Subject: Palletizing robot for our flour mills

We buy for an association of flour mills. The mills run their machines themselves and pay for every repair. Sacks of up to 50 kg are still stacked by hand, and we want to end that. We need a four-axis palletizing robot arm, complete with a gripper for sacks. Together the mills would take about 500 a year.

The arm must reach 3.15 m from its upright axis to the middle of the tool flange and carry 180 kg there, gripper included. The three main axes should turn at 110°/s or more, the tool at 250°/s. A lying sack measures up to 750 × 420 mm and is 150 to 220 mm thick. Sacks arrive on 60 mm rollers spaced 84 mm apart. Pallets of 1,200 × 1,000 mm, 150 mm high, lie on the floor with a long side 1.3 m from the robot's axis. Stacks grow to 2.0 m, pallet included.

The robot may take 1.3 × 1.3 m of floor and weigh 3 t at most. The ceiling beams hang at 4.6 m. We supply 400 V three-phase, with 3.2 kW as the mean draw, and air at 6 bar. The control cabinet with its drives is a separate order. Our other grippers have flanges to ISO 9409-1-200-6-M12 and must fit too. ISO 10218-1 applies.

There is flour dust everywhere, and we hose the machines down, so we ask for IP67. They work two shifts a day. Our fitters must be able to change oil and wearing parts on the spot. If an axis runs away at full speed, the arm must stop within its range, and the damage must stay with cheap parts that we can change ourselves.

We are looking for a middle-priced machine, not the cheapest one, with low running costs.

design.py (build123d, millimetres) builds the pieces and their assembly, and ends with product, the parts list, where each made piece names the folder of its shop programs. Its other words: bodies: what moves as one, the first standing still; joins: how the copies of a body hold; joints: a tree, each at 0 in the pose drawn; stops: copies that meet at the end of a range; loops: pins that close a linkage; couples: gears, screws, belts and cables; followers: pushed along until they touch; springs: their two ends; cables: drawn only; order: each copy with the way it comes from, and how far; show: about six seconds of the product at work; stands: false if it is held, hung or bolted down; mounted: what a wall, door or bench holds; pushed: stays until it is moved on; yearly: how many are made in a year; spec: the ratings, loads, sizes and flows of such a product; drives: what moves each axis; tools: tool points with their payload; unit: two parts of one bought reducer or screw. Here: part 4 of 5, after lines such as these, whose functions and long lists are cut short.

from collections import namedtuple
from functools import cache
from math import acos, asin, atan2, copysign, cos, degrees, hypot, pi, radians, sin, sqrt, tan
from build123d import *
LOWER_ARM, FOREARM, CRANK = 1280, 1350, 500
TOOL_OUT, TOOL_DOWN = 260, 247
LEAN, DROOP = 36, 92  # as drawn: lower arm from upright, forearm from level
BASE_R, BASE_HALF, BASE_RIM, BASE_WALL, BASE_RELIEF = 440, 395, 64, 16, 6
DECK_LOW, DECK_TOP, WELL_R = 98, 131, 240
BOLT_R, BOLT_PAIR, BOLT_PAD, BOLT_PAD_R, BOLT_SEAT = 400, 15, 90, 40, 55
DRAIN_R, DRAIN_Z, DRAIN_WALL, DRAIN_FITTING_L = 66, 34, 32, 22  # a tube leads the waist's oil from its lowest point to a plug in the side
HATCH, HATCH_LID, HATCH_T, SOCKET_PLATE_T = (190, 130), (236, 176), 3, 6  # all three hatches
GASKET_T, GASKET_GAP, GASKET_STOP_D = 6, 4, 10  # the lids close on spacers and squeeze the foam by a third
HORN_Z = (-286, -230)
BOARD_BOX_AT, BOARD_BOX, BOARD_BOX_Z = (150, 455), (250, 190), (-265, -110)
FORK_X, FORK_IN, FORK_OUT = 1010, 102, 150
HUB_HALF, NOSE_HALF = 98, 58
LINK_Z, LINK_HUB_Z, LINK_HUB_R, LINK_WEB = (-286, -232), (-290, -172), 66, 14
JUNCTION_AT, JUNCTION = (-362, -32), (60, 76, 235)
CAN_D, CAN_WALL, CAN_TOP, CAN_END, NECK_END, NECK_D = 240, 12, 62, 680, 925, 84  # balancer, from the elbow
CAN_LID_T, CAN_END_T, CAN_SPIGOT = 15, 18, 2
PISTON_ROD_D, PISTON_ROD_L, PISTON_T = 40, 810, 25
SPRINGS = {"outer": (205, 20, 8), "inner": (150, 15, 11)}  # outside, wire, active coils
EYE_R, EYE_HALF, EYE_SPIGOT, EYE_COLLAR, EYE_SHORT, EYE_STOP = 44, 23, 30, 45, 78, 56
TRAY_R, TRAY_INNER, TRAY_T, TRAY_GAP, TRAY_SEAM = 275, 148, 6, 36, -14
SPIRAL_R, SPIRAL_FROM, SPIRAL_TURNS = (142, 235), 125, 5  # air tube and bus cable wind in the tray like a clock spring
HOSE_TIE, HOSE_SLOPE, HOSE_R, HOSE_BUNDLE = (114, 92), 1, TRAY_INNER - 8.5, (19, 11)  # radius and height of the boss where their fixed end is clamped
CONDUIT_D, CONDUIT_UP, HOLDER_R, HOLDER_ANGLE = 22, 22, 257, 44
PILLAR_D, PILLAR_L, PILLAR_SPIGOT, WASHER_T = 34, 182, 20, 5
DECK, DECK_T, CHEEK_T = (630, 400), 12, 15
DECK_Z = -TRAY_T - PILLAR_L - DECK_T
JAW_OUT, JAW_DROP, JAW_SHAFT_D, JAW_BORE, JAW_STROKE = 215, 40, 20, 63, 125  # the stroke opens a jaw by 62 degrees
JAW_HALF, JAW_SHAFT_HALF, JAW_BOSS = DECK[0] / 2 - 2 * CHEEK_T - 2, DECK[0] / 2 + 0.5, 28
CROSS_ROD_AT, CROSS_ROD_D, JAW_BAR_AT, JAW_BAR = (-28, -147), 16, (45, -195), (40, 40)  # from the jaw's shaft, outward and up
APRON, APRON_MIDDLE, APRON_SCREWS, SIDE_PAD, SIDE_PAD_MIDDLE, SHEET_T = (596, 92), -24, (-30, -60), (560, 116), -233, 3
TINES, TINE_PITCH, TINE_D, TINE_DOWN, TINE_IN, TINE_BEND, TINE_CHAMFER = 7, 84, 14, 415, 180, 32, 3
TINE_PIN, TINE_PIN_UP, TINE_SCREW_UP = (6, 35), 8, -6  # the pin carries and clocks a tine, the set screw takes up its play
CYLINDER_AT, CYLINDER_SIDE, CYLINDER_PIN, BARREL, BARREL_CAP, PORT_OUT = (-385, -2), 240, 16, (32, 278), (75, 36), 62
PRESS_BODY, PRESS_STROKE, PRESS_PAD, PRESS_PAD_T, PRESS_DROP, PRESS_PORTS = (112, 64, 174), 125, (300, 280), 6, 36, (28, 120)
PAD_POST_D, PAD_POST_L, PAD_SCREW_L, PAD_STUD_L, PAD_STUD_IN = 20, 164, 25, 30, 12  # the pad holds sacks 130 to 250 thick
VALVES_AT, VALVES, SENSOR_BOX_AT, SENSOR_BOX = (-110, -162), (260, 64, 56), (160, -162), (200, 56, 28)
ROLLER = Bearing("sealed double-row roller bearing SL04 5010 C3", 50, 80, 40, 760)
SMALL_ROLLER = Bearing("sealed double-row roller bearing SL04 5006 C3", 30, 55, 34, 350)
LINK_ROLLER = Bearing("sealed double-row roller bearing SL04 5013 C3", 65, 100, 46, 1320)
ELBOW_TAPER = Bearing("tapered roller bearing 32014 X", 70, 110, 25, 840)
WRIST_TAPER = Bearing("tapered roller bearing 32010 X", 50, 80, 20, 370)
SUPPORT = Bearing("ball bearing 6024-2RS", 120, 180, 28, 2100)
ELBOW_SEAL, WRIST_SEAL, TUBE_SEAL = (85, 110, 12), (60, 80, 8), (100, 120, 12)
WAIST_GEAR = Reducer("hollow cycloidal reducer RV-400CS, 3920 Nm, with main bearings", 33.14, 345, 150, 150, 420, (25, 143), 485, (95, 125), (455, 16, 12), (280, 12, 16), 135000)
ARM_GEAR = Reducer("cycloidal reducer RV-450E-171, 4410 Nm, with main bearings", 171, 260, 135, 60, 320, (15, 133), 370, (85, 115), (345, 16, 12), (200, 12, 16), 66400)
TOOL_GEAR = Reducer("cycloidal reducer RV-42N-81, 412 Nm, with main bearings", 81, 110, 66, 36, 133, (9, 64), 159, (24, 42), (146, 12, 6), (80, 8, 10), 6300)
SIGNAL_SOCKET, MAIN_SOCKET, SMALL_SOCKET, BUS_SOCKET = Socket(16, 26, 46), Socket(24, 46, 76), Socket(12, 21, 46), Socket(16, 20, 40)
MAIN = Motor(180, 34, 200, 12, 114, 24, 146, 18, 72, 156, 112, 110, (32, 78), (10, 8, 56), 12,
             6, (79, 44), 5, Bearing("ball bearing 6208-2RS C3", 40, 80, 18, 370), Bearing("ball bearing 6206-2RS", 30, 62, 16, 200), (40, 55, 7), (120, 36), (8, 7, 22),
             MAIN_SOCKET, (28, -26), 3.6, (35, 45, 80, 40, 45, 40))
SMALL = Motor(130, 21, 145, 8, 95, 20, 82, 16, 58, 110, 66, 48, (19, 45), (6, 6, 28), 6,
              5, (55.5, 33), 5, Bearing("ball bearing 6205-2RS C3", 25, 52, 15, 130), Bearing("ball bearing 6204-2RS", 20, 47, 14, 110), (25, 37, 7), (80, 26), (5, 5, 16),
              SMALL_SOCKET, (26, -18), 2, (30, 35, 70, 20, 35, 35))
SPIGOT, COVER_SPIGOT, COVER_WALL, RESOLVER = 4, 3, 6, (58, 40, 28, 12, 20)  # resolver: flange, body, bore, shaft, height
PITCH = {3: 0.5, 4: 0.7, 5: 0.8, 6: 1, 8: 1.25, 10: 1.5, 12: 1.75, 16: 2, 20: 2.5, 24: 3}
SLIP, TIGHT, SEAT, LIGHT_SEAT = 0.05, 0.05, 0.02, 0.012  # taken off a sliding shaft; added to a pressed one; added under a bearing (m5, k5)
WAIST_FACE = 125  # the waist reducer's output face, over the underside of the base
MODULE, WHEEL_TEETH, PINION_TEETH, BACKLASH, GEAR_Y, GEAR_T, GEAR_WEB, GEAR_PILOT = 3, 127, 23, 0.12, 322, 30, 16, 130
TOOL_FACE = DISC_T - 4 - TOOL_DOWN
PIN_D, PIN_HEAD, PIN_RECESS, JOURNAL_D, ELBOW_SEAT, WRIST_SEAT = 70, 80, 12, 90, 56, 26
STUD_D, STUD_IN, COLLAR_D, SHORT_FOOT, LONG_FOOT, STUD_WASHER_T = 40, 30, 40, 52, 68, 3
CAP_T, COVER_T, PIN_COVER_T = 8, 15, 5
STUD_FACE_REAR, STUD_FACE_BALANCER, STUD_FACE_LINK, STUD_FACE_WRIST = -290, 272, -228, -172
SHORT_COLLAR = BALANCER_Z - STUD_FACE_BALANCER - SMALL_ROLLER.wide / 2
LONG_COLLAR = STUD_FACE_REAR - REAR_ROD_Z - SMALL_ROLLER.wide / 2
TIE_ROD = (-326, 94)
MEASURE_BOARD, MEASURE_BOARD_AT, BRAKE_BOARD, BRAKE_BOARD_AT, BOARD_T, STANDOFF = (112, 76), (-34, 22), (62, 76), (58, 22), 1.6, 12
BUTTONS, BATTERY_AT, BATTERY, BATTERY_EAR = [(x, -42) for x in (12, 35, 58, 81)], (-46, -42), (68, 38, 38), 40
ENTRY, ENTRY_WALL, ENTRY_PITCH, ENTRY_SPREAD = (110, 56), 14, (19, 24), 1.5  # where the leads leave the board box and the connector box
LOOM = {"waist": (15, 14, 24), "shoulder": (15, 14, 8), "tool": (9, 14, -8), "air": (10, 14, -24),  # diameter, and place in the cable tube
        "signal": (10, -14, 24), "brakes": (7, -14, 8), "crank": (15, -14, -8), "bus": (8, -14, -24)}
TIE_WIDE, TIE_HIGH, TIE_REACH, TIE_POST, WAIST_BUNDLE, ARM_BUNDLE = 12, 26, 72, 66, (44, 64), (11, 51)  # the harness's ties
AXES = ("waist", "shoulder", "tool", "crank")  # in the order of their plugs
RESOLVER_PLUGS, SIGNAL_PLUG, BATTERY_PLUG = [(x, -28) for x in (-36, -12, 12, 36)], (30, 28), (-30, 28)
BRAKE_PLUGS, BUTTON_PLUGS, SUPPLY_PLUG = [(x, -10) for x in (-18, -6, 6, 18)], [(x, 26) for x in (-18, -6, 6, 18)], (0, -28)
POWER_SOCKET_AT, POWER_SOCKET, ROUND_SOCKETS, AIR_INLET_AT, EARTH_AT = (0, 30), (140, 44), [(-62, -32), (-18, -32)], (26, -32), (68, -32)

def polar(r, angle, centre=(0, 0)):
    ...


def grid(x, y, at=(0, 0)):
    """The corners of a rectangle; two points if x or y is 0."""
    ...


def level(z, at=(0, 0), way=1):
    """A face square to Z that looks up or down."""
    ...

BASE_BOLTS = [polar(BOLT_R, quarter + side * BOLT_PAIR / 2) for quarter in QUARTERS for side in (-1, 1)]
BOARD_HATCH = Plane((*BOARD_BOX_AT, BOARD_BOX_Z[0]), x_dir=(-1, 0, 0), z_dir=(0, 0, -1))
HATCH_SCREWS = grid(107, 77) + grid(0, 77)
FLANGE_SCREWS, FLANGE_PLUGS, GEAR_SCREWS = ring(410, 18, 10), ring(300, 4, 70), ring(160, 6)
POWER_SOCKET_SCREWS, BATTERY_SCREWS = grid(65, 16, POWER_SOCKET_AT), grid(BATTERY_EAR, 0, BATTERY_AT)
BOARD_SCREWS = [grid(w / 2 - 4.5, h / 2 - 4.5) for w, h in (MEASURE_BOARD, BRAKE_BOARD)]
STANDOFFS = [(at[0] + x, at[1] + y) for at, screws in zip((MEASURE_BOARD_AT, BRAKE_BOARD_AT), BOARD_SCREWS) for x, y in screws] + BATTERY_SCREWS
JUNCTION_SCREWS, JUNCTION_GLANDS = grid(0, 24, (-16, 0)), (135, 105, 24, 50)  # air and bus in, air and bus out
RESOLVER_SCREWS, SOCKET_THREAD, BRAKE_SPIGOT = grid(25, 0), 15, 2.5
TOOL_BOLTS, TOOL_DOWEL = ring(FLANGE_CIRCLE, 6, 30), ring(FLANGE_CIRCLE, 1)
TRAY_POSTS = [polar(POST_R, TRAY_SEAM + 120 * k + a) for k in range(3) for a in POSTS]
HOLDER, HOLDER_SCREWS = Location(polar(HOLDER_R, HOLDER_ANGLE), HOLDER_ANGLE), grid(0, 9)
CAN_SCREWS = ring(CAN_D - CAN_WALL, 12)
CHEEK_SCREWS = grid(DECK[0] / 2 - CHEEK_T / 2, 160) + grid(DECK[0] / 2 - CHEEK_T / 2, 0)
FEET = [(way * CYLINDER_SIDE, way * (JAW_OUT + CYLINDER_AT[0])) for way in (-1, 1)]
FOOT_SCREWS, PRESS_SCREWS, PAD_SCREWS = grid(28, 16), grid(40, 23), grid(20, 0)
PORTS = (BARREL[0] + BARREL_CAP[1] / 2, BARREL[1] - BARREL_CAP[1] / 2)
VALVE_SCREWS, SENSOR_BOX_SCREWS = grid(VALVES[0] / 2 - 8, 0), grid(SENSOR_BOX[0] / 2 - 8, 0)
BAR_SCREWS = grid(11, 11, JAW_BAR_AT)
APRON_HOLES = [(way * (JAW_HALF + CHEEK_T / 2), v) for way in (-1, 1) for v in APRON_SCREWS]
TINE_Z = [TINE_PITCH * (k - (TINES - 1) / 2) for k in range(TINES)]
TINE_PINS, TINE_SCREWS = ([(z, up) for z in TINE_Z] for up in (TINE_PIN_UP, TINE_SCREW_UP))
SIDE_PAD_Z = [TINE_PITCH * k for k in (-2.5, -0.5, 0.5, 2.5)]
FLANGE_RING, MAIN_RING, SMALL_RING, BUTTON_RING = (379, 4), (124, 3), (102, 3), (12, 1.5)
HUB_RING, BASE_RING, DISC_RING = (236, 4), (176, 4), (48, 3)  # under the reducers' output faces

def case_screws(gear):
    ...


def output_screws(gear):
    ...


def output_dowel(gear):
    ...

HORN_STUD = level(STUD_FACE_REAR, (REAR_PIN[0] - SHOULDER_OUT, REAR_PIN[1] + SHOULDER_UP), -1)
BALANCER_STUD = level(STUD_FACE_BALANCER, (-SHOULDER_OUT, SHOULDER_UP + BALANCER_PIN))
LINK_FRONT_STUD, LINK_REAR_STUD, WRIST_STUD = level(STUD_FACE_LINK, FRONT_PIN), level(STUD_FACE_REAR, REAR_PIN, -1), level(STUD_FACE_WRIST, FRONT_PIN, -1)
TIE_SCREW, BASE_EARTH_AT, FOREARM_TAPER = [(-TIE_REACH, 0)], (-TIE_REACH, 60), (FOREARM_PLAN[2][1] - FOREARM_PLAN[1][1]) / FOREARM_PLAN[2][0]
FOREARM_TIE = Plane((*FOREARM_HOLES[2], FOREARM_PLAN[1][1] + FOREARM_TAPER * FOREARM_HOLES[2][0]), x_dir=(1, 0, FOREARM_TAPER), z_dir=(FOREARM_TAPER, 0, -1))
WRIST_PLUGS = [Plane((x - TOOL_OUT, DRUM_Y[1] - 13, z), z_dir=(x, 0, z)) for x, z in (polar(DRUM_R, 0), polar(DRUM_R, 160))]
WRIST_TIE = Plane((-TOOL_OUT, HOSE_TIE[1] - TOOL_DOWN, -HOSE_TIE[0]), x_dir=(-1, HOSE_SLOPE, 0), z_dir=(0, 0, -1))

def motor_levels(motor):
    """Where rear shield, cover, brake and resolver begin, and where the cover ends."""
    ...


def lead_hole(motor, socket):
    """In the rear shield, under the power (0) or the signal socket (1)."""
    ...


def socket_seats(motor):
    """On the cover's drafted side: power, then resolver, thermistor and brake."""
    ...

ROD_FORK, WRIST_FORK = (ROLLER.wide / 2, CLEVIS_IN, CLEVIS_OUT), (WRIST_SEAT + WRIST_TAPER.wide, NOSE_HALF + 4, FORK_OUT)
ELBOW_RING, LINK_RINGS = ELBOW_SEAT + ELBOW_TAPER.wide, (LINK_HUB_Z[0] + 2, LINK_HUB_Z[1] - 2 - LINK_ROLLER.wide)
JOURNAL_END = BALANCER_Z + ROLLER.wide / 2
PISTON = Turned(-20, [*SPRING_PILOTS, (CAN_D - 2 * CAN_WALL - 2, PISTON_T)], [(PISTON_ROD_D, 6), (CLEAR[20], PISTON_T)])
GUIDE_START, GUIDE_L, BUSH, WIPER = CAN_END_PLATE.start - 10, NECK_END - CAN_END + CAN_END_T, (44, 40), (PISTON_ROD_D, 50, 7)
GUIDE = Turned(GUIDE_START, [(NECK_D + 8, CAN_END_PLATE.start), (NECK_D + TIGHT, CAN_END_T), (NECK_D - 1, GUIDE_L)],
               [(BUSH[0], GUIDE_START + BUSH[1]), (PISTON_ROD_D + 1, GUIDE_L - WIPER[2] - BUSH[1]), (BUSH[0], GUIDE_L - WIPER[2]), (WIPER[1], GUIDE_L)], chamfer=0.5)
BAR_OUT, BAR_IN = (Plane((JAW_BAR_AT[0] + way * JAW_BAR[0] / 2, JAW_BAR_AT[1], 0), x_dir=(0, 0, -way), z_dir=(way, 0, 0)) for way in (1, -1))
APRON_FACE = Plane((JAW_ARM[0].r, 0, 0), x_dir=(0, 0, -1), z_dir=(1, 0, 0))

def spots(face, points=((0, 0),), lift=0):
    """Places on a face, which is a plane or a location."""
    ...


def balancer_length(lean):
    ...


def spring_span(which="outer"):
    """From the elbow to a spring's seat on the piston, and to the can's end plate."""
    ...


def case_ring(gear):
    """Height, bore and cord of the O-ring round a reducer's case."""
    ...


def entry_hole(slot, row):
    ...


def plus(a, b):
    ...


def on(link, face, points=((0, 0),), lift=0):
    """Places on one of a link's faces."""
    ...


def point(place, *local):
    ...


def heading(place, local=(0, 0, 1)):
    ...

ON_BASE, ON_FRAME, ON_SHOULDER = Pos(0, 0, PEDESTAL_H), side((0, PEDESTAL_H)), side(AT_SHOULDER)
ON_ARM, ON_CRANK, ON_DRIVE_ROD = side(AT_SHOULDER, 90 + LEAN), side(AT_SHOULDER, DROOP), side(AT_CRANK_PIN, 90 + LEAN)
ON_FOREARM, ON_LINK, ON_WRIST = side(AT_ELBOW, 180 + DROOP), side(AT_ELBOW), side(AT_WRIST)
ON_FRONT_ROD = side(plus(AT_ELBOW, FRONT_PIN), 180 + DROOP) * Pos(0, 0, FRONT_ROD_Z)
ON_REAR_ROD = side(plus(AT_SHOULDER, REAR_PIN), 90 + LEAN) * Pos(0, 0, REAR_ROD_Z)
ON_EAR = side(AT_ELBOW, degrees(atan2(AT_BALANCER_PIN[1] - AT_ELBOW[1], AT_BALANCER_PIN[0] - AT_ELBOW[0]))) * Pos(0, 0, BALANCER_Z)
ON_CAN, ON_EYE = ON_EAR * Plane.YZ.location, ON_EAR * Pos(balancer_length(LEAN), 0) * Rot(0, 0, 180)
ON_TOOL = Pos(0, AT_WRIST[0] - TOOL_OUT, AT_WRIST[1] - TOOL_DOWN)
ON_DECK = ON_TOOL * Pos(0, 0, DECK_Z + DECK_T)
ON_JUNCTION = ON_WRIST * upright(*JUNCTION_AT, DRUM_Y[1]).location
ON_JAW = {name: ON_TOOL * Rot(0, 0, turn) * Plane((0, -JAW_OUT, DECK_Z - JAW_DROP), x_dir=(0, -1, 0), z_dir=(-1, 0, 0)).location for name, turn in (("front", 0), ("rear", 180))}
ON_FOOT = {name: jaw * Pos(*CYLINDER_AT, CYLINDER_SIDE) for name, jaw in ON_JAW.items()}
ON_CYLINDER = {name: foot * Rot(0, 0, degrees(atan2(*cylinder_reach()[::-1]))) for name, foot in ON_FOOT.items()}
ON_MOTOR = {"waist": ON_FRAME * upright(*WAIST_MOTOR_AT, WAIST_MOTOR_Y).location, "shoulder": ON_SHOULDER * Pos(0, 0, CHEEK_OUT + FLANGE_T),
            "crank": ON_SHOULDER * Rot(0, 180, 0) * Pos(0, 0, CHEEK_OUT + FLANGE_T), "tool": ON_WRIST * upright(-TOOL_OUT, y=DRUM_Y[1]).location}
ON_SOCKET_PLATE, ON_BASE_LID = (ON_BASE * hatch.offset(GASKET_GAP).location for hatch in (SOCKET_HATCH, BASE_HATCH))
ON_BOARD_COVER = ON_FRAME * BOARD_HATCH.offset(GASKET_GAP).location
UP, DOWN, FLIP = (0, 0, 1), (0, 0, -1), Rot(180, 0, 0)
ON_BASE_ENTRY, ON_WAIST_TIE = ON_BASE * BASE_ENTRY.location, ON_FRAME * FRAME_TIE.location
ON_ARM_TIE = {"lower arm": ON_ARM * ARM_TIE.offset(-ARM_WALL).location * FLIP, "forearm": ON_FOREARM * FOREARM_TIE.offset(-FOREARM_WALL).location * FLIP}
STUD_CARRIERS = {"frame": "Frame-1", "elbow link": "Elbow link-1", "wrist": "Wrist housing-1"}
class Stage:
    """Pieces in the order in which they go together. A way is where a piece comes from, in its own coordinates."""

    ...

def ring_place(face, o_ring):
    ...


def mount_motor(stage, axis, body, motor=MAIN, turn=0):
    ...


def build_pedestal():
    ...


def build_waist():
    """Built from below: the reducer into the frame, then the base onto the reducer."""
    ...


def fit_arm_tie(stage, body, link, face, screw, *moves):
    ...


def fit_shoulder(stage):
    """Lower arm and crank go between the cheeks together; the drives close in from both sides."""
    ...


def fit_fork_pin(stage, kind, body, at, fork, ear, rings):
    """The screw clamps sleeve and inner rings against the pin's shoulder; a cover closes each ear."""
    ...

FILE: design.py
def fit_forearm(stage):
    """The forearm into the lower arm's fork, and the drive rod between crank and forearm. Returns the wrist bearings' inner rings."""
    arm, rings = Stage("forearm"), {}
    forearm = arm.put("Forearm", "forearm", ON_FOREARM)
    fit_arm_tie(arm, "forearm", ON_FOREARM, FOREARM_TIE, 20, (150, 16, 8), (0, 0, 300))
    arm.put("Elbow spacer", "lower arm", ON_LINK)
    arm.put("Wrist spacer", "wrist", ON_WRIST)
    for way in (1, -1):
        for kind, x, seat, seal, inner in (("Elbow", 0, ELBOW_SEAT, HUB_HALF - 1, "lower arm"), ("Wrist", FOREARM, WRIST_SEAT, NOSE_HALF - 1, "wrist")):
            face = ON_FOREARM * level(0, (x, 0), way).location
            rings[kind, way] = arm.bearing(kind + " bearing", face * Pos(0, 0, seat), inner, "forearm", housing=forearm)[0]
            arm.put(kind + " seal", "forearm", face * Pos(0, 0, seal) * FLIP, DOWN, press=forearm)
    stage.take(arm, heading(ON_FOREARM, (0, -1, 0)))
    stage.put("Left journal", "lower arm", ON_LINK, press=["Lower arm-1", rings["Elbow", 1]])
    stage.put("Right journal", "lower arm", ON_LINK, DOWN, press=["Lower arm-1", rings["Elbow", -1]])
    stage.put("Tie rod", "lower arm", on(ON_LINK, level(TIE_ROD[0], way=-1)), glue=["Left journal-1"])  # thread locker; its nut clamps journals, inner rings and spacer into one shaft

    rod = Stage("drive rod")
    eyes = rod.put("Drive rod", "drive rod", ON_DRIVE_ROD)
    ends = [(body, ON_DRIVE_ROD * Pos(x, 0)) for body, x in (("crank", 0), ("forearm", LOWER_ARM))]
    inner = [rod.bearing("Roller bearing", at * Pos(0, 0, -ROLLER.wide / 2), body, "drive rod", housing=eyes)[:1] for body, at in ends]
    stage.take(rod, heading(ON_CRANK, (1, 0, 0)))
    for (body, at), seat in zip(ends, inner):
        fit_fork_pin(stage, "Rod", body, at, ROD_FORK, [body.capitalize() + "-1"], seat)
    return [rings["Wrist", way] for way in (1, -1)]


def build_wrist():
    face = ON_TOOL * Pos(0, 0, TOOL_FACE + TOOL_DOWN)
    gear = Stage("tool reducer")
    gear.unit([("Tool reducer case", "wrist", face), ("Tool reducer carrier", "tool", face)])
    gear.put("Tool reducer O-ring", "wrist", face * Pos(0, 0, case_ring(TOOL_GEAR)[0]))
    stage = Stage("wrist")
    stage.put("Wrist housing", "wrist", ON_WRIST)
    stage.take(gear, DOWN)
    stage.screws(6, 30, "wrist", on(face, level(TOOL_GEAR.flange_z[0], way=-1), case_screws(TOOL_GEAR)))
    mount_motor(stage, "tool", "wrist", SMALL)
    for plug in WRIST_PLUGS:
        stage.put("Oil plug", "wrist", on(ON_WRIST, plug))
    stage.put("Hose tie", "wrist", on(ON_WRIST, WRIST_TIE))
    stage.put("Junction box", "wrist", ON_JUNCTION)
    stage.screws(6, 30, "wrist", on(ON_JUNCTION, level(-22, way=-1), JUNCTION_SCREWS))
    stage.put("Disc O-ring", "tool", ring_place(face, DISC_RING), DOWN)
    flange = Stage("tool flange")
    disc = flange.put("Turning disc", "tool", ON_TOOL)
    flange.put("Disc dowel", "tool", on(face, level(-7), output_dowel(TOOL_GEAR)), press=disc)
    flange.put("Dowel", "tool", on(ON_TOOL, level(-11), TOOL_DOWEL), DOWN, press=disc)
    stage.take(flange, DOWN)
    stage.screws(10, 30, "tool", on(face, level(-12, way=-1), output_screws(TOOL_GEAR)))
    return stage


def build_rod(name, at, long, ends):
    """A tube with a cast eye welded into each end; both are then bored to their distance in one fixture.
    ends: each stud's body, seat and name. An eye's shoulder lies toward the seat, so it can't walk off."""
    stage, body = Stage(name.lower()), name.lower()
    tube = stage.put(name, body, on(at, Plane.YZ))
    places = [end if heading(end) == heading(face) else end * FLIP for end, (_, face, _) in zip((at, at * Pos(long, 0) * Rot(0, 0, 180)), ends)]
    eyes = [stage.put("Rod eye", body, place, (-1, 0, 0), weld=tube) for place in places]
    for place, eye, (inner, _, pin) in zip(places, eyes, ends):
        stage.bearing("Rod bearing", place * Pos(0, 0, -SMALL_ROLLER.wide / 2), inner, body, UP, pin, eye)
    return stage


def fit_stud(stage, body, seat, back=None):
    """back: how far behind its seat a long stud's screw bears. Returns the stud's body, seat and name."""
    pin = stage.put("Long stud" if back else "Short stud", body, seat, press=[STUD_CARRIERS[body]])
    if back:
        stage.put("Stud washer", body, on(seat, level(-back, way=-1)))
        stage.screws(20, 80, body, on(seat, level(-back, way=-1), lift=STUD_WASHER_T), pin)
    return body, seat, pin


def cap_stud(stage, body, seat, pin, aside=0):
    """A cover closes the eye, and its screw clamps the inner ring. aside: how far off the axis the cover comes in."""
    long = pin[0].startswith("Long")
    face = seat * Pos(0, 0, (LONG_COLLAR if long else SHORT_COLLAR) + SMALL_ROLLER.wide)
    stage.steer("Rod cover", body, face, face, (0, 0, 30), (aside, 0, 0)) if aside else stage.put("Rod cover", body, face)
    stage.put("Cover screw" if long else "Stud screw", body, face * Pos(0, 0, COVER_T), glue=pin if long else [STUD_CARRIERS[body]])


def fit_levelling(stage):
    """Front rod, elbow link and rear rod, which keep the wrist level, go on from the right."""
    right, link = heading(ON_LINK, DOWN), Stage("elbow link")
    hub = link.put("Elbow link", "elbow link", ON_LINK)
    front = [fit_stud(link, "elbow link", ON_LINK * LINK_FRONT_STUD.location), fit_stud(stage, "wrist", ON_WRIST * WRIST_STUD.location)]
    rear = [fit_stud(stage, "frame", ON_FRAME * HORN_STUD.location, HORN_Z[1] - STUD_FACE_REAR),
            fit_stud(link, "elbow link", ON_LINK * LINK_REAR_STUD.location, LINK_Z[1] - STUD_FACE_REAR)]
    stage.take(build_rod("Front rod", ON_FRONT_ROD, FOREARM, front), right)
    cap_stud(stage, *front[1])

    link.bearing("Link bearing", ON_LINK * Pos(0, 0, LINK_RINGS[1]), "lower arm", "elbow link", UP, ["Right journal-1"], hub)
    link.put("Link spacer", "lower arm", ON_LINK, DOWN)
    link.bearing("Link bearing", ON_LINK * Pos(0, 0, LINK_RINGS[0]), "lower arm", "elbow link", DOWN, ["Right journal-1"], hub)
    stage.take(link, right)
    end = ON_LINK * level(LINK_RINGS[0], way=-1).location
    for piece, lift in (("Right cap", 0), ("Tie rod nut", CAP_T), ("Lock nut", CAP_T + 18)):
        stage.put(piece, "lower arm", end * Pos(0, 0, lift))
    cap_stud(stage, *front[0], aside=-600)

    stage.take(build_rod("Rear rod", ON_REAR_ROD, LOWER_ARM, rear), right)
    for pin in rear:
        cap_stud(stage, *pin)


def fit_balancer(stage):
    """The springs are drawn up on the piston rod and go into the can as one cartridge; off the robot, the eye's collar rests on the guide tube."""
    end, (top, _) = ON_CAN * Pos(0, 0, CAN_END - CAN_END_T), spring_span()
    piston, seat = ON_CAN * Pos(0, 0, top) * FLIP, ON_FRAME * BALANCER_STUD.location
    pack = Stage("spring cartridge", 900)
    guide = pack.put("Guide tube", "can", end, DOWN, press=pack.put("Can end", "can", end))
    pack.put("Guide bush", "can", end * Pos(0, 0, GUIDE.start), DOWN, press=guide)
    pack.put("Guide bush", "can", end * Pos(0, 0, GUIDE_L - WIPER[2] - BUSH[1]), press=guide)
    pack.put("Rod wiper", "can", end * Pos(0, 0, GUIDE_L) * FLIP, DOWN, press=guide)
    rod = pack.put("Piston rod", "piston", ON_CAN * Pos(0, 0, top - PISTON.inside[0][1]))
    bolt = pack.put("Eye stud", "piston", ON_CAN * Pos(0, 0, balancer_length(LEAN) - EYE_SHORT + 22), glue=rod)  # thread locker on both halves
    eye = pack.put("Balancer eye", "piston", ON_EYE, (-1, 0, 0), glue=bolt)
    for which in SPRINGS:
        pack.put(which.capitalize() + " spring", "can", ON_CAN * Pos(0, 0, spring_span(which)[0]), DOWN)
    pack.put("Piston", "piston", piston)
    pack.screws(20, 45, "piston", piston * Pos(0, 0, PISTON_T), rod)

    can = Stage("balancer", 700)
    lid = can.put("Can lid", "can", ON_CAN * Pos(0, 0, CAN_TOP), DOWN, weld=can.put("Can tube", "can", ON_CAN))
    ear = can.put("Can ear", "can", ON_EAR, (-1, 0, 0), weld=lid)
    can.take(pack, heading(ON_CAN))
    can.screws(6, 30, "can", on(end, level(CAN_END_T), CAN_SCREWS))
    can.bearing("Roller bearing", ON_EAR * Pos(0, 0, -ROLLER.wide / 2), "lower arm", "can", UP, ["Left journal-1"], ear)
    *_, pin = fit_stud(stage, "frame", seat)
    can.bearing("Rod bearing", ON_EYE * Pos(0, 0, -SMALL_ROLLER.wide / 2), "frame", "piston", UP, pin, eye)
    stage.take(can, heading(ON_EAR))  # really fitted and changed with the lower arm upright and a 7 mm split spacer under the eye's collar
    stage.put("Left cap", "lower arm", ON_LINK * Pos(0, 0, JOURNAL_END))
    stage.put("Cover screw", "lower arm", ON_LINK * Pos(0, 0, JOURNAL_END + COVER_T), glue=["Left journal-1"])
    cap_stud(stage, "frame", seat, pin)


def fit_harness(stage):
    """The harness is drawn in from the base as one loom and held on both sides of waist and elbow. The cable entry shuts the connector box."""
    stage.put("Base cable entry", "base", ON_BASE_ENTRY * Rot(0, 0, 90), press=["Base-1"])
    stage.put("Waist cable tie", "frame", ON_WAIST_TIE)
    stage.screws(6, 35, "frame", spots(ON_WAIST_TIE, TIE_SCREW, TIE_HIGH))
    stage.put("Earth screw", "base", spots(ON_BASE_ENTRY, [BASE_EARTH_AT]))


def fit_hatches(stage):
    sockets = Stage("socket plate")
    sockets.put("Socket plate", "base", ON_SOCKET_PLATE)
    sockets.put("Power socket", "base", on(ON_SOCKET_PLATE, level(SOCKET_PLATE_T, POWER_SOCKET_AT)))
    sockets.screws(4, 10, "base", on(ON_SOCKET_PLATE, level(SOCKET_PLATE_T + 4), POWER_SOCKET_SCREWS))
    for socket, at in zip(("Round socket", "Bus socket"), ROUND_SOCKETS):
        sockets.put(socket, "base", on(ON_SOCKET_PLATE, level(SOCKET_PLATE_T, at)))
    sockets.put("Air inlet", "base", on(ON_SOCKET_PLATE, level(SOCKET_PLATE_T, AIR_INLET_AT)))
    sockets.put("Socket nut", "base", on(ON_SOCKET_PLATE, level(-8), [*ROUND_SOCKETS, AIR_INLET_AT]), DOWN)
    sockets.put("Earth screw", "base", on(ON_SOCKET_PLATE, level(SOCKET_PLATE_T, EARTH_AT)))
    sockets.put("Earth nut", "base", on(ON_SOCKET_PLATE, level(0, EARTH_AT, -1)))

    boards = Stage("board cover")
    cover = boards.put("Board cover", "frame", ON_BOARD_COVER)
    boards.put("Standoff", "frame", [place * FLIP for place in on(ON_BOARD_COVER, level(HATCH_T), STANDOFFS)], DOWN, press=cover)
    boards.put("Button O-ring", "frame", [ring_place(place * FLIP, BUTTON_RING) for place in on(ON_BOARD_COVER, level(HATCH_T), BUTTONS)], DOWN)
    boards.put("Brake release button", "frame", on(ON_BOARD_COVER, level(HATCH_T), BUTTONS))
    boards.put("Button nut", "frame", on(ON_BOARD_COVER, level(-6), BUTTONS), DOWN)
    battery = ON_BOARD_COVER * level(HATCH_T - STANDOFF, BATTERY_AT, -1).location
    boards.put("Battery", "frame", battery)
    boards.screws(3, 6, "frame", on(battery, level(2), grid(BATTERY_EAR, 0)))
    for name, at, screws in zip(("Measurement board", "Brake board"), (MEASURE_BOARD_AT, BRAKE_BOARD_AT), BOARD_SCREWS):
        board = ON_BOARD_COVER * level(HATCH_T - STANDOFF, at, -1).location
        boards.put(name, "frame", board)
        boards.screws(3, 6, "frame", on(board, level(BOARD_T), screws))

    stage.put("Cable entry", "frame", on(ON_FRAME, BOARD_HATCH, lift=BOARD_BOX_Z[0] - BOARD_BOX_Z[1] + ENTRY_WALL), press=["Frame-1"])
    for body, at, lid in (("base", ON_SOCKET_PLATE, sockets), ("frame", ON_BOARD_COVER, boards), ("base", ON_BASE_LID, None)):
        stage.put("Hatch gasket", body, at * Pos(0, 0, -GASKET_T))
        stage.put("Gasket stop", body, spots(at, HATCH_SCREWS))
        stage.take(lid, heading(at)) if lid else stage.put("Base lid", body, at)
        thick, screw = (SOCKET_PLATE_T, 20) if lid is sockets else (HATCH_T, 16)
        stage.screws(6, screw, body, on(at, level(thick), HATCH_SCREWS))


def build_jaw(name):
    at, body = ON_JAW[name], name + " jaw"
    stage = Stage(body, 700)
    stage.put("Cross rod", body, at * Pos(*CROSS_ROD_AT))
    stage.unit([("Jaw cylinder foot", "tool", ON_FOOT[name]), ("Jaw cylinder", name + " cylinder", ON_CYLINDER[name]), ("Jaw ram", name + " ram", ON_CYLINDER[name])])
    for way in (1, -1):
        outside = level(way * (JAW_HALF + CHEEK_T), way=way)
        arm = stage.put("Jaw arm", body, at * Pos(0, 0, way * (JAW_HALF + CHEEK_T / 2) - CHEEK_T / 2), (0, 0, way))
        if way == 1:
            stage.put("Jaw bar", body, at, DOWN)
        stage.screws(8, 30, body, on(at, outside, [(x, way * y) for x, y in BAR_SCREWS]))
        rod_end = level(way * (JAW_HALF + CHEEK_T), CROSS_ROD_AT, way)
        stage.put("Cross rod washer", body, on(at, rod_end))
        stage.screws(8, 20, body, on(at, rod_end, lift=2))
        stage.put("Jaw bush", body, on(at, outside), press=arm)
    stage.put("Side pad", body, on(at, BAR_IN))
    stage.screws(5, 12, body, on(at, BAR_IN, [(z, 0) for z in SIDE_PAD_Z], SHEET_T))
    stage.put("Apron", body, on(at, APRON_FACE))
    stage.screws(5, 12, body, on(at, APRON_FACE, APRON_HOLES, SHEET_T))
    return stage

def fit_gripper(stage):
    tray = Stage("hose tray")
    floor = tray.put("Tray floor", "tool", ON_TOOL * Pos(0, 0, -TRAY_T))
    tray.put("Centring ring", "tool", ON_TOOL, press=floor)
    tray.put("Tray post", "tool", on(ON_TOOL, level(0), TRAY_POSTS))
    tray.screws(6, 16, "tool", [place * FLIP for place in on(ON_TOOL, level(-TRAY_T), TRAY_POSTS)])
    tray.put("Conduit holder", "tool", ON_TOOL * HOLDER)
    tray.screws(6, 14, "tool", on(ON_TOOL * HOLDER, level(-TRAY_T, way=-1), HOLDER_SCREWS))
    tray.put("Tray segment", "tool", [ON_TOOL * Pos(0, 0, TRAY_GAP) * Rot(0, 0, TRAY_SEAM + 120 * k) for k in range(3)])
    tray.screws(6, 16, "tool", on(ON_TOOL, level(TRAY_GAP + TRAY_T), TRAY_POSTS))

    hand = Stage("gripper", 700)
    deck = hand.put("Deck", "tool", ON_DECK * Pos(0, 0, -DECK_T))
    ends = [ON_TOOL * Rot(0, 0, turn) * Pos(DECK[0] / 2 - CHEEK_T, 0, DECK_Z - JAW_DROP) * Plane.YZ.location for turn in (0, 180)]
    hand.put("End plate", "tool", ends, (0, -1, 0))
    hand.screws(8, 30, "tool", on(ON_DECK, level(0), CHEEK_SCREWS))
    hand.unit([("Press cylinder", "tool", ON_DECK), ("Press ram", "press", ON_DECK)])
    hand.screws(8, 25, "tool", on(ON_DECK, level(-DECK_T, way=-1), PRESS_SCREWS))
    pad = ON_DECK * Pos(0, 0, -PRESS_DROP - PAD_POST_L - PRESS_PAD_T)
    hand.put("Pad stud", "press", spots(ON_DECK, PAD_SCREWS, PAD_STUD_IN - PRESS_DROP), DOWN)
    hand.put("Pad post", "press", spots(pad, PAD_SCREWS, PRESS_PAD_T), DOWN)
    hand.put("Press pad", "press", pad, DOWN)
    hand.put("Pad screw", "press", spots(pad * FLIP, PAD_SCREWS))
    for name, at in ON_JAW.items():
        hand.take(build_jaw(name), heading(at, (1, -0.1, 0)))
        hand.put("Jaw shaft", "tool", at)
        hand.put("Shaft set screw", "tool", on(at, Plane.YZ, grid(0, (DECK[0] - CHEEK_T) / 2), (JAW_SHAFT_D - SLIP) / 2 + 16))
        for way in (1, -1):
            hand.put("End cap", "tool", on(at, level(way * JAW_SHAFT_HALF, way=way)))
            hand.screws(12, 30, "tool", on(at, level(way * JAW_SHAFT_HALF, way=way), lift=CAP_T))
    hand.put("Foot screw", "tool", [place for foot in FEET for place in on(ON_DECK, level(0, foot), FOOT_SCREWS)])
    for piece, at, screws in (("Valve island", VALVES_AT, VALVE_SCREWS), ("Sensor box", SENSOR_BOX_AT, SENSOR_BOX_SCREWS)):
        hand.put(piece, "tool", ON_DECK * Pos(*at))
        hand.screws(5, 16, "tool", on(ON_DECK, level(8, at), screws))
    hand.put("Pillar", "tool", on(ON_DECK, level(0), TOOL_BOLTS), press=deck + floor)
    hand.take(tray, UP)

    stage.take(hand, DOWN)
    stage.put("Tool bolt washer", "tool", on(ON_DECK, level(-DECK_T, way=-1), TOOL_BOLTS))
    stage.screws(12, 220, "tool", on(ON_DECK, level(-DECK_T, way=-1), TOOL_BOLTS, WASHER_T))
    stage.travel = 200
    for k, (name, at) in enumerate(ON_JAW.items(), 1):
        stage.put("Tine", name + " jaw", [at * Pos(0, 0, z) for z in TINE_Z], (0, -1, 0))
        stage.put("Tine pin", name + " jaw", on(at, BAR_OUT, TINE_PINS, -TINE_PIN[1]), press=[f"Jaw bar-{k}"])
        stage.put("Tine set screw", name + " jaw", on(at, BAR_OUT, TINE_SCREWS, (TINE_D - JAW_BAR[0]) / 2 + 12))


def build_robot():
    robot = build_pedestal()
    robot.take(build_waist(), UP)
    for piece, seat in (("Base washer", BOLT_SEAT), ("Base bolt", BOLT_SEAT + 4)):  # these go in sideways, under the frame
        for x, y in BASE_BOLTS:
            robot.steer(piece, "base", ON_BASE * Pos(x, y, seat), ON_BASE, (0, 0, 140), (0, copysign(600, y), 0))
    fit_shoulder(robot)
    wrist_rings = fit_forearm(robot)
    robot.take(build_wrist(), heading(ON_WRIST, (-1, -1, 0)))
    fit_fork_pin(robot, "Wrist", "wrist", ON_WRIST, WRIST_FORK, ["Wrist housing-1"], wrist_rings)
    fit_harness(robot)
    fit_levelling(robot)
    fit_balancer(robot)
    fit_hatches(robot)
    fit_gripper(robot)
    return robot.groups + robot.steps


ORDER = build_robot()


def run(body, place, *stations):
    """Stations (x, y, z, and the way that the cable goes there) on one body."""
    return [[body, point(place, *s[:3]), heading(place, s[3:])] for s in stations]


def lane(body, link, z, *stations):
    """Stations (x, y, angle) in a link's side view."""
    return run(body, link, *((x, y, z, *polar(1, angle), 0) for x, y, angle in stations))


def cable(d, finish, *runs):
    return {"d": d, "finish": finish, "through": [station for stations in runs for station in stations]}


def up_the_waist(name, finish, start, *runs):
    """From the socket plate through the tunnel and up the cable tube; the bundle twists between the base's grommets and the frame's tie."""
    d, x, y = LOOM[name]
    return cable(d, finish, run("base", ON_SOCKET_PLATE, (*start, *DOWN)), run("base", ON_BASE_ENTRY, *((x, -ENTRY_SPREAD * y, z, *DOWN) for z in (6, -ENTRY_WALL - 4))),
                 run("base", ON_BASE, (-90, y, 32 - x, 1, 0, 0), (x, y, 110, *UP)), run("frame", ON_WAIST_TIE, (x, y, TIE_HIGH, *UP)), *runs)


def from_board(at, plug, slot, row):
    """From a board's plug out through the window of the board box."""
    return run("frame", ON_BOARD_COVER, (at[0] + plug[0], at[1] - plug[1], HATCH_T - STANDOFF - BOARD_T, *DOWN), *((*entry_hole(slot, row), z, *DOWN) for z in (-138, -163)))


def backward(stations):
    return [[body, at, [-v for v in way]] for body, at, way in stations[::-1]]


def along_the_arm(z):
    """Past the shoulder's axis, inside lower arm and forearm, and out at the nose.
    A service loop in the lower arm pays out the elbow's 360 mm, and waves in the forearm the wrist's 200."""
    ties = {body: run(body, at, (0, 0, TIE_POST + z - 3, 1, 0, 0)) for body, at in ON_ARM_TIE.items()}
    service = [station for k in range(5) for station in lane("lower arm", ON_ARM, z - 48 + 15 * k, (*polar(92, 90 * k - 90, (745, 68)), 90 * k))]
    waves = [(515 + 115 * k, -143 + 20 * k - (-1) ** k * (55 - 2 * k), 8) for k in range(5)]
    return (lane("frame", ON_SHOULDER, z, (150, -215, 128)) + lane("lower arm", ON_ARM, z, (220, 20, 5)) + ties["lower arm"] + service + lane("lower arm", ON_ARM, z, (FORK_X - 30, 70, 10))
            + lane("forearm", ON_FOREARM, z, (205, -30, 262), (300, -160, -12)) + ties["forearm"] + lane("forearm", ON_FOREARM, z, *waves, (1100, -32, 3), (1222, -90, -42)))


def into_motor(axis, socket, shift=0):
    motor, body = (SMALL, "wrist") if axis == "tool" else (MAIN, "frame")
    return run(body, ON_MOTOR[axis] * socket_seats(motor)[socket].location, (0, shift, (motor.socket, SIGNAL_SOCKET)[socket].long, *DOWN))


def through_cheek(way, y, z):
    """Out through a cheek's window and in a hanging loop to the motor."""
    return run("frame", ON_BASE, (way * 190, y, z, way, 0, 0), (way * 345, y, z, way, 0, 0), (way * 500, y + 10, z + 4, way, 0, 0.3))


def feedback_leads(d, board, plugs, row):
    """One lead to each motor's second socket; row: above or below in the window."""
    z, shift = BOARD_BOX_AT[1] + entry_hole(0, row)[1], 3.5 * row
    ways = {"waist": run("frame", ON_BASE, (40, 228, z, 1, 0.4, 0), (280, 248, z + 50, 1, 0, 0.3), (392 + shift, 190, 612 + shift, 0, -1, 0.6)),
            "shoulder": run("frame", ON_BASE, (76, 20, z - 20, 0, -1, 0), (96, -190, z + 20, 0.3, -1, 0.3)) + through_cheek(1, -290, 520 + 1.5 * shift),
            "crank": run("frame", ON_BASE, (-66, 50, z - 10, 0, -1, 0), (-104, -190, z + 10, -0.2, -1, 0.3)) + through_cheek(-1, -285, 520 + 1.5 * shift),
            "tool": run("frame", ON_BASE, (48 + 1.4 * shift, 20, z + 24, 0, -1, 0.4)) + along_the_arm(21 + shift)
            + run("wrist", ON_WRIST, (-230, 95 + shift, 70, -0.6, -0.1, 1), (-275, 58, 150 + shift, 0, -1, 0))}
    return [cable(d, "light grey plastic", from_board(board, plug, slot, row), ways[axis], into_motor(axis, 1, -shift)) for axis, plug, slot in zip(AXES, plugs, (0, 1, 2, 4))]


def motor_leads(axis):
    """The three phases, thermistor, resolver and brake to the sockets, under the cover."""
    motor, body = (SMALL, "wrist") if axis == "tool" else (MAIN, "frame")
    at, (shield, _, brake, resolver, _), x = ON_MOTOR[axis], motor_levels(motor), motor.socket_x[1] + 4
    power, feedback = (at * seat.location for seat in socket_seats(motor))

    def from_winding(socket, aside=0):
        return run(body, at, *((*plus(lead_hole(motor, socket), (aside, 0)), z, *UP) for z in (shield - SPIGOT - 3, brake, socket_seats(motor)[socket].origin.Z - 3 * motor.lead)))

    return [*(cable(motor.lead, "orange plastic", from_winding(0, aside), run(body, power, (aside, 0, -SOCKET_THREAD, *UP))) for aside in (-motor.lead, 0, motor.lead)),
            cable(2, "white plastic", from_winding(1), run(body, feedback, (-2, -1, -SOCKET_THREAD, *UP))),
            cable(3, "grey plastic", run(body, at, (*polar(RESOLVER[1] / 2, 235), resolver + 10, 0, -1, 0)), run(body, feedback, (0, 3, -SOCKET_THREAD, *UP))),
            cable(2.5, "red plastic", run(body, at, (x, -sqrt(motor.brake[0] ** 2 / 4 - x ** 2), resolver - 2, 0, -1, 0.3)), run(body, feedback, (4, -3, -SOCKET_THREAD, *UP)))]


def board_leads():
    top = HATCH_T - STANDOFF - BOARD_T
    buttons = [cable(2.5, "red plastic", run("frame", ON_BOARD_COVER, (x, y, HATCH_T - 19, *DOWN), ((x + BRAKE_BOARD_AT[0] + u) / 2, -23, -38, BRAKE_BOARD_AT[0] + u - x, 38, 0),
                                             (BRAKE_BOARD_AT[0] + u, BRAKE_BOARD_AT[1] - v, top, *UP))) for (x, y), (u, v) in zip(BUTTONS, BUTTON_PLUGS)]
    middle, y = MEASURE_BOARD_AT[0] + BATTERY_PLUG[0], MEASURE_BOARD_AT[1] - BATTERY_PLUG[1]
    return buttons + [cable(2, colour, run("frame", ON_BOARD_COVER, (x, BATTERY_AT[1], HATCH_T - STANDOFF - BATTERY[2], *DOWN), (x, -24, -65, 0, 1, 0), (x, y, -45, *UP), (x, y, top, *UP)))
                      for colour, x in (("red plastic", middle - 1.25), ("black plastic", middle + 1.25))]


def gripper_lines():
    """Tubes and switch leads of the jaws' cylinders go down through the deck's windows."""
    lines, ports = [], VALVES_AT[1] + VALVES[1] / 2 - 1
    drops = (((-156, -22, -8, 0, 0.8, -1), (-140, 78, -60, 0, 1, -0.2)), ((-172, -60, -10, *DOWN), (-160, -68, -96, 0.1, -0.1, -1)))
    for k, drop in enumerate(drops):
        feeds = {"front": [(-156 - 16 * k, ports, 18, 0, 1, 0), (-156 - 16 * k, -72 - 22 * k, 21, 0, 1, 0)],
                 "rear": [(-118 - 14 * k, ports, 18, 0, 1, 0), (-118 - 12 * k, 60, 18, 0.2, 1, 0), (0, 135 + 10 * k, 18, 1, 0, 0), (138 + 16 * k, 90 + 18 * k, 24, 0.7, -1, 0)]}
        plugs = [(SENSOR_BOX_AT[0] + x, SENSOR_BOX_AT[1] + 13 - 26 * k, SENSOR_BOX[2] + 24, *UP) for x in (-60, -20, 20)]
        leads = {"front": [plugs[0], (40, -140 - 12 * k, 100, -1, 0, 0), (-150, -85 - 20 * k, 85, -1, 0.7, -0.2)], "rear": [plugs[2], (190, -70, 95 + 20 * k, 0, 1, 0)]}
        for name, turn in zip(ON_JAW, (0, 180)):
            half, body = ON_DECK * Rot(0, 0, turn), name + " cylinder"
            lines += [cable(8, "blue plastic", run("tool", ON_DECK, *feeds[name]), run("tool", half, *drop), run(body, ON_CYLINDER[name], (PORTS[k], 9 * k, 9 * k - PORT_OUT, 0, -k, 1 - k))),
                      cable(4, "yellow plastic", run("tool", ON_DECK, *leads[name]), run("tool", half, (8 - CYLINDER_SIDE - 16 * k, -14 - 26 * k, 0, *DOWN)),
                            run(body, ON_CYLINDER[name], (92 + JAW_STROKE * k, BARREL_CAP[0] / 2 - 2, 16 * k - 8, 0, -1, 0)))]
        lines += [cable(6, "blue plastic", run("tool", ON_DECK, (-38 - 14 * k, ports, 18, 0, 1, 0), (-36 - 14 * k, -95, 20 + 35 * k, 0.2, 1, 2 * k),
                                               (2, -72, PRESS_PORTS[k], 1, 0, 0), (28, -PRESS_BODY[1] / 2 - 14, PRESS_PORTS[k], 0, 1, 0))),
                  cable(4, "yellow plastic", run("tool", ON_DECK, plugs[1], (135 + 8 * k, -70, 90 + 30 * k, 0, 1, 0), (PRESS_BODY[0] / 2, 0, 40 + 110 * k, -1, 0, 0)))]
    return lines + [cable(6, "yellow plastic", run("tool", ON_DECK, (VALVES_AT[0] + VALVES[0] / 2 - 17, VALVES_AT[1], 18, 1, 0, 0), (SENSOR_BOX_AT[0] - SENSOR_BOX[0] / 2 + 17, SENSOR_BOX_AT[1], 18, 1, 0, 0)))]


def round_tray(r, angle, z, outward=0, rise=0):
    """A station that runs clockwise round the tool's axis."""
    return (*polar(r, angle), z, *polar(1, angle - 90 + outward), rise)


def spiral(k):
    """Air tube (0) and bus cable (1), bonded edge to edge. Between 4.5 turns against the posts and 6.5 on the disc they give the tool its 600 degrees."""
    (inner, outer), steps, z = SPIRAL_R, 6 * SPIRAL_TURNS, 5.5 + 9 * k
    turns = [round_tray(inner + (outer - inner) * n / steps, SPIRAL_FROM - 60 * n, z) for n in range(steps + 1)]
    return (run("wrist", ON_JUNCTION, (0, JUNCTION[1] / 2 + 12, JUNCTION_GLANDS[2 + k], 0, 1, 0))
            + run("wrist", ON_WRIST * WRIST_TIE.location, *((x, 9 * k - 4, HOSE_R - HOSE_TIE[0], -1, 0, 0) for x in (15, -15))) + run("wrist", ON_TOOL, round_tray(HOSE_R, 157 - 6 * k, 28, 0, -0.8))
            + run("tool", ON_TOOL, *turns, round_tray(outer + 12, HOLDER_ANGLE + 20, z + 10, 6), *(round_tray(HOLDER_R, HOLDER_ANGLE + angle, CONDUIT_UP - 4 + 9 * k) for angle in (4, 0))))


def to_junction(k):
    """Over the tool motor and in a loop into a gland of the junction box."""
    return run("wrist", ON_JUNCTION, (70, 26 + 14 * k, 262, -1, 0.5, -0.1), (-4, 84 + 16 * k, 236, -0.7, 1, -0.5), (-26, 122 + 20 * k, JUNCTION_GLANDS[k] + 42 + 12 * k, *DOWN),
               (0, JUNCTION[1] / 2 + 12, JUNCTION_GLANDS[k], 0, -1, 0))


PINS = [(x, POWER_SOCKET_AT[1], SOCKET_PLATE_T - 18) for x in (-44, -26, -10, 6, 24, 42)]
BLACK, BASE_EARTH = "black rubber", run("base", ON_BASE_ENTRY, (*BASE_EARTH_AT, 6, *DOWN))
CABLES = [
    up_the_waist("waist", "light grey plastic", PINS[0], run("frame", ON_BASE, (50, 130, 550, 0.2, 1, 0.2), (190, 262, 565, 1, 0, 0), (425, 200, 590, 0.2, -1, 0.3)), into_motor("waist", 0)),
    up_the_waist("shoulder", "light grey plastic", PINS[1], run("frame", ON_BASE, (48, -70, 490, 0.2, -1, 0), (70, -250, 490, 0.2, -1, 0.2)), through_cheek(1, -345, 520), into_motor("shoulder", 0)),
    up_the_waist("crank", BLACK, PINS[3], run("frame", ON_BASE, (-40, -80, 485, -0.1, -1, 0), (10, -340, 440, 0, -1, 0), (-80, -420, 470, -1, 0.3, 0.4)),
          through_cheek(-1, -350, 520), into_motor("crank", 0)),
    up_the_waist("tool", "light grey plastic", PINS[4], along_the_arm(7), run("wrist", ON_WRIST, (-202, 104, 80, -0.5, -0.1, 1), (-242, 62, 152, -0.2, -1, 0)), into_motor("tool", 0)),
    up_the_waist("signal", BLACK, (*ROUND_SOCKETS[0], SOCKET_PLATE_T - SOCKET_THREAD), run("frame", ON_BASE, (-14, 78, 478, 0, 1, 0)), backward(from_board(MEASURE_BOARD_AT, SIGNAL_PLUG, 3, -1))),
    up_the_waist("brakes", BLACK, PINS[2], run("frame", ON_BASE, (-14, 74, 498, 0, 1, 0)), backward(from_board(BRAKE_BOARD_AT, SUPPLY_PLUG, 3, 1))),
    up_the_waist("bus", "white plastic", (*ROUND_SOCKETS[1], SOCKET_PLATE_T - SOCKET_THREAD), along_the_arm(-18), to_junction(1)),
    up_the_waist("air", "white plastic", (*AIR_INLET_AT, SOCKET_PLATE_T - 20), along_the_arm(-6), to_junction(0)),
    cable(4, "green plastic", run("base", ON_SOCKET_PLATE, (*PINS[5], *DOWN)), BASE_EARTH),
    cable(4, "green plastic", run("base", ON_SOCKET_PLATE, (*EARTH_AT, SOCKET_PLATE_T - 12, *DOWN)), BASE_EARTH),
    cable(10, "white plastic", run("base", ON_BASE, (0, -DRAIN_R, DECK_LOW - DRAIN_FITTING_L, *DOWN), (0, -DRAIN_R - 42, DRAIN_Z, 0, -1, 0),  # the waist's oil drain
                                   (0, DRAIN_WALL + DRAIN_FITTING_L - BASE_HALF, DRAIN_Z, 0, -1, 0))),
    *feedback_leads(7, MEASURE_BOARD_AT, RESOLVER_PLUGS, 1), *feedback_leads(5, BRAKE_BOARD_AT, BRAKE_PLUGS, -1),
    *(lead for axis in AXES for lead in motor_leads(axis)), *board_leads(),
    cable(10, BLACK, spiral(0)), cable(8, BLACK, spiral(1)),
    cable(CONDUIT_D, "grey plastic", run("tool", ON_TOOL * HOLDER, (0, 0, CONDUIT_UP, 0, -1, 0), (0, -18, CONDUIT_UP, 0, -1, 0)),  # carries both on to the valves
          run("tool", ON_TOOL, round_tray(305, 23, CONDUIT_UP - 10, 66, -0.3), round_tray(415, 14, -70, 20, -0.9)),
          run("tool", ON_DECK, (285, -50, 55, -1, -0.5, 0), (90, -112, 68, -1, -0.3, -0.1), (VALVES_AT[0] + 105, VALVES_AT[1], 42, -1, -0.5, 0))),
    *gripper_lines()]


# ================================================================ the product
WHITE, IRON, CAST_STEEL, MILD, ALLOY, CARBON = "#e9e9e6 paint", "ductile iron", "cast steel", "mild steel S235", "alloy steel 42CrMo4", "steel C45"
LIGHT, CAST_LIGHT, STAINLESS = "aluminium 6061-T6", "aluminium A356", "stainless steel 304"


def made(material, finish, *names):
    return {name: {"folder": name.lower().replace(" ", "_"), "material": material, "finish": finish} for name in names}


def bought(name, grams, finish="steel", material="steel", threads=()):
    return {"bought": name, "grams": round(grams), "finish": finish, "material": material, **({"threads": list(threads)} if threads else {})}


def threads(d, z0, z1, points=((0, 0),), male=False, pitch=None, face=Plane.XY):
    return [{"male": male, "d": d, "pitch": pitch or PITCH[d], "from": point(face.location, *at, z0), "to": point(face.location, *at, z1)} for at in points]


def bearing_pieces(piece, bearing):
    return {f"{piece} {part} ring": bought(bearing.name, share * bearing.grams) for part, share in (("inner", 0.35), ("outer", 0.65))}


def seal_piece(size):
    return bought("radial shaft seal DIN 3760 A {} x {} x {} FKM".format(*size), size[1] * size[2] / 25, "black rubber", "rubber FKM")


def key_piece(size):
    return bought("parallel key DIN 6885 A {} x {} x {}".format(*size), 0.0075 * size[0] * size[1] * size[2])


def o_ring_piece(bore, cord):
    return {"bought": f"ORING {bore:g}x{cord:g}"}


def socket_piece(kind, socket, grams):
    return bought(f"keyed round {kind}, with plug and O-ring, IP67, panel thread M{socket.thread} x 1.5", grams, "zinc steel", "zinc", threads(socket.thread, 0, -SOCKET_THREAD, male=True, pitch=1.5))


def reducer_pieces(kind, gear, shares):
    """shares: of the unit's mass, in case, carrier and input."""
    thread, face = gear.out_ring[2], GEAR_Y - WAIST_FACE
    return {kind + " reducer case": bought(gear.name, shares[0] * gear.grams, "blackened steel"),
            kind + " reducer carrier": bought(gear.name, shares[1] * gear.grams, "blackened steel", threads=() if gear is ARM_GEAR else threads(thread, 0, 2.2 * thread, output_screws(gear))),
            kind + (" reducer input" if gear is WAIST_GEAR else " reducer input gear"): bought(gear.name, shares[2] * gear.grams, threads=threads(10, face, face - 24, GEAR_SCREWS) if gear is WAIST_GEAR else ()),
            kind + " reducer O-ring": o_ring_piece(*case_ring(gear)[1:])}


def motor_pieces(kind, motor, rating, holds, grams):
    """grams: stator, rotor, brake and its disc."""
    winding, brake = f"frameless AC servo motor 400 V {rating}, wound for 4500 rpm, with thermistor", f"spring-applied holding brake 24 V {holds}"
    back = motor_levels(motor)[3]
    return {**made(CAST_LIGHT, WHITE, kind + " front shield", kind + " rear shield", kind + " cover"), **made("aluminium 6063-T6", WHITE, kind + " housing"), **made(ALLOY, "steel", kind + " shaft"),
            kind + " stator": bought(winding, grams[0], "copper"), kind + " rotor": bought(winding, grams[1]),
            kind + " brake": bought(brake, grams[2], "blackened steel", threads=threads(3, back, back - 8, RESOLVER_SCREWS)), kind + " brake disc": bought(brake, grams[3]),
            **bearing_pieces(kind + " front bearing", motor.front_bearing), **bearing_pieces(kind + " rear bearing", motor.rear_bearing),
            kind + " wave spring": bought(f"bearing preload wave spring for a {motor.rear_bearing.outer} bore, 4 high when free", motor.rear_bearing.outer / 15, "blackened steel", "spring steel"),
            kind + " shaft seal": seal_piece(motor.seal), kind + " key": key_piece(motor.key), kind + " brake key": key_piece(motor.brake_key),
            kind + " cover screw": {"bought": f"ISO10642 M{motor.small}x{motor.screws[2]}"}, kind + " front screw": {"bought": f"ISO10642 M{motor.tie}x{motor.screws[5]}"}}


JAW_CYLINDER = (f"pneumatic cylinder ISO 15552 {JAW_BORE} x {JAW_STROKE}, cushioned for 6 J at both ends, with a spring-applied end lock of 2000 N when drawn in, "
                "two throttle valves, clevis foot, rod eye and two reed switches IP67")
PRESS_CYLINDER = f"guided pneumatic cylinder 32 x {PRESS_STROKE}, with two reed switches IP67"
PIECES = {
    **made(IRON, WHITE, "Base", "Frame", "Motor flange", "Lower arm", "Crank", "Drive rod", "Forearm", "Elbow link", "Wrist housing"),
    **made(CAST_STEEL, WHITE, "Rod eye", "Can ear", "Balancer eye"),
    **made(MILD, WHITE, "Floor plate", "Column", "Gusset", "Top plate", "Base lid", "Socket plate", "Board cover", "Front rod", "Rear rod",
           "Can tube", "Can lid", "Can end", "Guide tube", "Left cap", "Right cap", "End cap", "Rod cover"),
    **made(ALLOY, WHITE, "Left journal", "Right journal", "Rod pin", "Rod sleeve", "Wrist pin", "Wrist sleeve", "Short stud", "Long stud", "Stop pin"),
    **made(ALLOY, "steel", "Centre gear", "Pinion"),
    **made(CARBON, "blackened steel", "Turning disc", "Cable tube", "Link spacer", "Elbow spacer", "Wrist spacer", "Piston", "Centring ring"),
    **made(CARBON, "chrome", "Piston rod"),
    **made("spring steel", "blackened steel", "Outer spring", "Inner spring"),
    **made("foam", "black rubber", "Hatch gasket"),  # closed-cell EPDM
    **made("FR4", "green plastic", "Measurement board", "Brake board"),
    **made(LIGHT, "aluminium", "Tray floor", "Tray segment", "Tray post", "Pillar", "Deck", "End plate", "Jaw arm", "Jaw bar", "Apron", "Side pad", "Press pad", "Pad post"),
    **made(STAINLESS, "stainless steel", "Jaw shaft", "Cross rod", "Tine"),
    **reducer_pieces("Waist", WAIST_GEAR, (0.38, 0.56, 0.06)), **reducer_pieces("Arm", ARM_GEAR, (0.36, 0.61, 0.03)), **reducer_pieces("Tool", TOOL_GEAR, (0.36, 0.58, 0.06)),
    **motor_pieces("Motor", MAIN, "5.5 kW at 3000 rpm, 32 Nm and 26 A at stall, 85 Nm and 69 A peak", "26 W, 48 Nm", (8200, 6900, 2300, 350)),
    **motor_pieces("Tool motor", SMALL, "1.5 kW at 3000 rpm, 7 Nm and 5.7 A at stall, 18 Nm and 15 A peak", "14 W, 9 Nm", (2600, 850, 680, 120)),
    "Resolver stator": bought("brushless resolver size 15, 7 V 10 kHz", 110), "Resolver rotor": bought("brushless resolver size 15, 7 V 10 kHz", 55),
    "Motor O-ring": o_ring_piece(*MAIN_RING), "Tool motor O-ring": o_ring_piece(*SMALL_RING), "Flange O-ring": o_ring_piece(*FLANGE_RING),
    "Hub O-ring": o_ring_piece(*HUB_RING), "Base O-ring": o_ring_piece(*BASE_RING), "Disc O-ring": o_ring_piece(*DISC_RING), "Button O-ring": o_ring_piece(*BUTTON_RING),
    **bearing_pieces("Support bearing", SUPPORT), **bearing_pieces("Elbow bearing", ELBOW_TAPER), **bearing_pieces("Wrist bearing", WRIST_TAPER),
    **bearing_pieces("Roller bearing", ROLLER), **bearing_pieces("Rod bearing", SMALL_ROLLER), **bearing_pieces("Link bearing", LINK_ROLLER),
    "Elbow seal": seal_piece(ELBOW_SEAL), "Wrist seal": seal_piece(WRIST_SEAL), "Cable tube seal": seal_piece(TUBE_SEAL),
    "Pin cover": bought(f"end cover {PIN_HEAD} x {PIN_COVER_T}, rubber on steel", 45, WHITE, "rubber NBR"),
    "Rod wiper": bought("double-lip rod wiper {} x {} x {} in a steel case".format(*WIPER), 14, "black rubber", "rubber NBR"),
    "Guide bush": bought("wrapped plain bearing bush ISO 3547 40 x 44 x 40, PTFE on bronze", 80, "bronze", "bronze"),

    "Jaw bush": bought("flanged plain bearing bush ISO 3547 20 x 23 x 16.5, PTFE on bronze", 17, "bronze", "bronze"),
    "Oil plug": bought("taper screw plug DIN 906 M12 x 1.5, coated with thread sealant", 6, WHITE, threads=threads(12, 0, -8, male=True, pitch=1.5)),
    "Drain fitting": bought("compression fitting for 10 mm oil tube, taper thread M12 x 1.5", 24, "brass", "brass", threads(12, 0, -9, male=True, pitch=1.5)),
    **made(MILD, WHITE, "Buffer"),
    "Round socket": socket_piece("signal connector M23, 12 poles", SIGNAL_SOCKET, 95), "Bus socket": socket_piece("bus connector M12, 5 poles", BUS_SOCKET, 45),
    "Motor power socket": socket_piece("power connector M40, 3 x 75 A 630 V, earth to its shell", MAIN_SOCKET, 420),
    "Tool motor power socket": socket_piece("power connector M17, 3 x 20 A 630 V, earth to its shell", SMALL_SOCKET, 60),
    "Leak plug": bought("clear sight plug M6 with seal", 1, "clear", "PA6", threads(6, 0, -7, male=True)),
    "Power socket": bought("heavy-duty modular connector socket size 24 B, 10 x 70 A and 8 x 16 A with earth, 690 V, IP67, with flange gasket", 420, "grey paint", "aluminium"),
    "Air inlet": bought("bulkhead push-in fitting for 10 mm tube, M16 x 1.5", 45, "brass", "brass", threads(16, 0, -SOCKET_THREAD, male=True, pitch=1.5)),
    "Brake release button": bought("panel push button IP67 with guard collar, 24 V 2 A, M12 x 1", 14, "black plastic", "brass", threads(12, 0, -14, male=True, pitch=1)),
    "Battery": bought("lithium battery pack 3.6 V 17 Ah with protection fuse, not rechargeable", 130, "black plastic", "ABS"),
    "Standoff": bought("blind self-clinching standoff M3 x 12", 1, "zinc steel", threads=threads(3, STANDOFF, STANDOFF - 6)),
    "Gasket stop": bought("spacer 6.4 x 10 x 4", 1, "zinc steel"),
    "Tool bolt washer": bought("hardened thick washer DIN 6340 M12", 32, "blackened steel"), "Cross rod washer": bought("large washer ISO 7093 M8", 6, "zinc steel"),
    "Cable entry": bought("cable entry plate IP68 with ten grommets", 100, "grey rubber", "rubber EPDM"),
    "Base cable entry": bought("split cable entry plate IP68 with eight strain-relief grommets", 100, "grey rubber", "rubber EPDM"),
    "Junction box": bought("aluminium junction box IP67 with terminals and glands", 1100, "#d5d6da paint", "aluminium", threads(6, 0, 12, JUNCTION_SCREWS)),
    "Conduit holder": bought("strain-relief holder for corrugated conduit 22", 55, "aluminium", "aluminium", threads(6, 0, 10, HOLDER_SCREWS)),
    "Waist cable tie": bought("strain-relief cable tie 12 on a stand-off mount for M6", 32, "black plastic", "aluminium"),
    "Arm cable tie": bought("strain-relief cable tie 12 on a mounting post M8", 30, "black plastic", "aluminium", threads(8, 0, 16)),
    "Hose tie": bought("strain-relief twin clamp on a mounting post M6", 25, "black plastic", "aluminium", threads(6, 0, -10, male=True)),
    "Valve island": bought("valve island IP67, eight bistable 5/2 solenoid valves 24 V 1 W, with bus node, inlet check valve and one regulator plate", 1250, "#8d9096 plastic", "aluminium"),
    "Sensor box": bought("bus input box IP67, 8 x M12, 24 V", 380, "#c9c15a plastic", "PA6"),
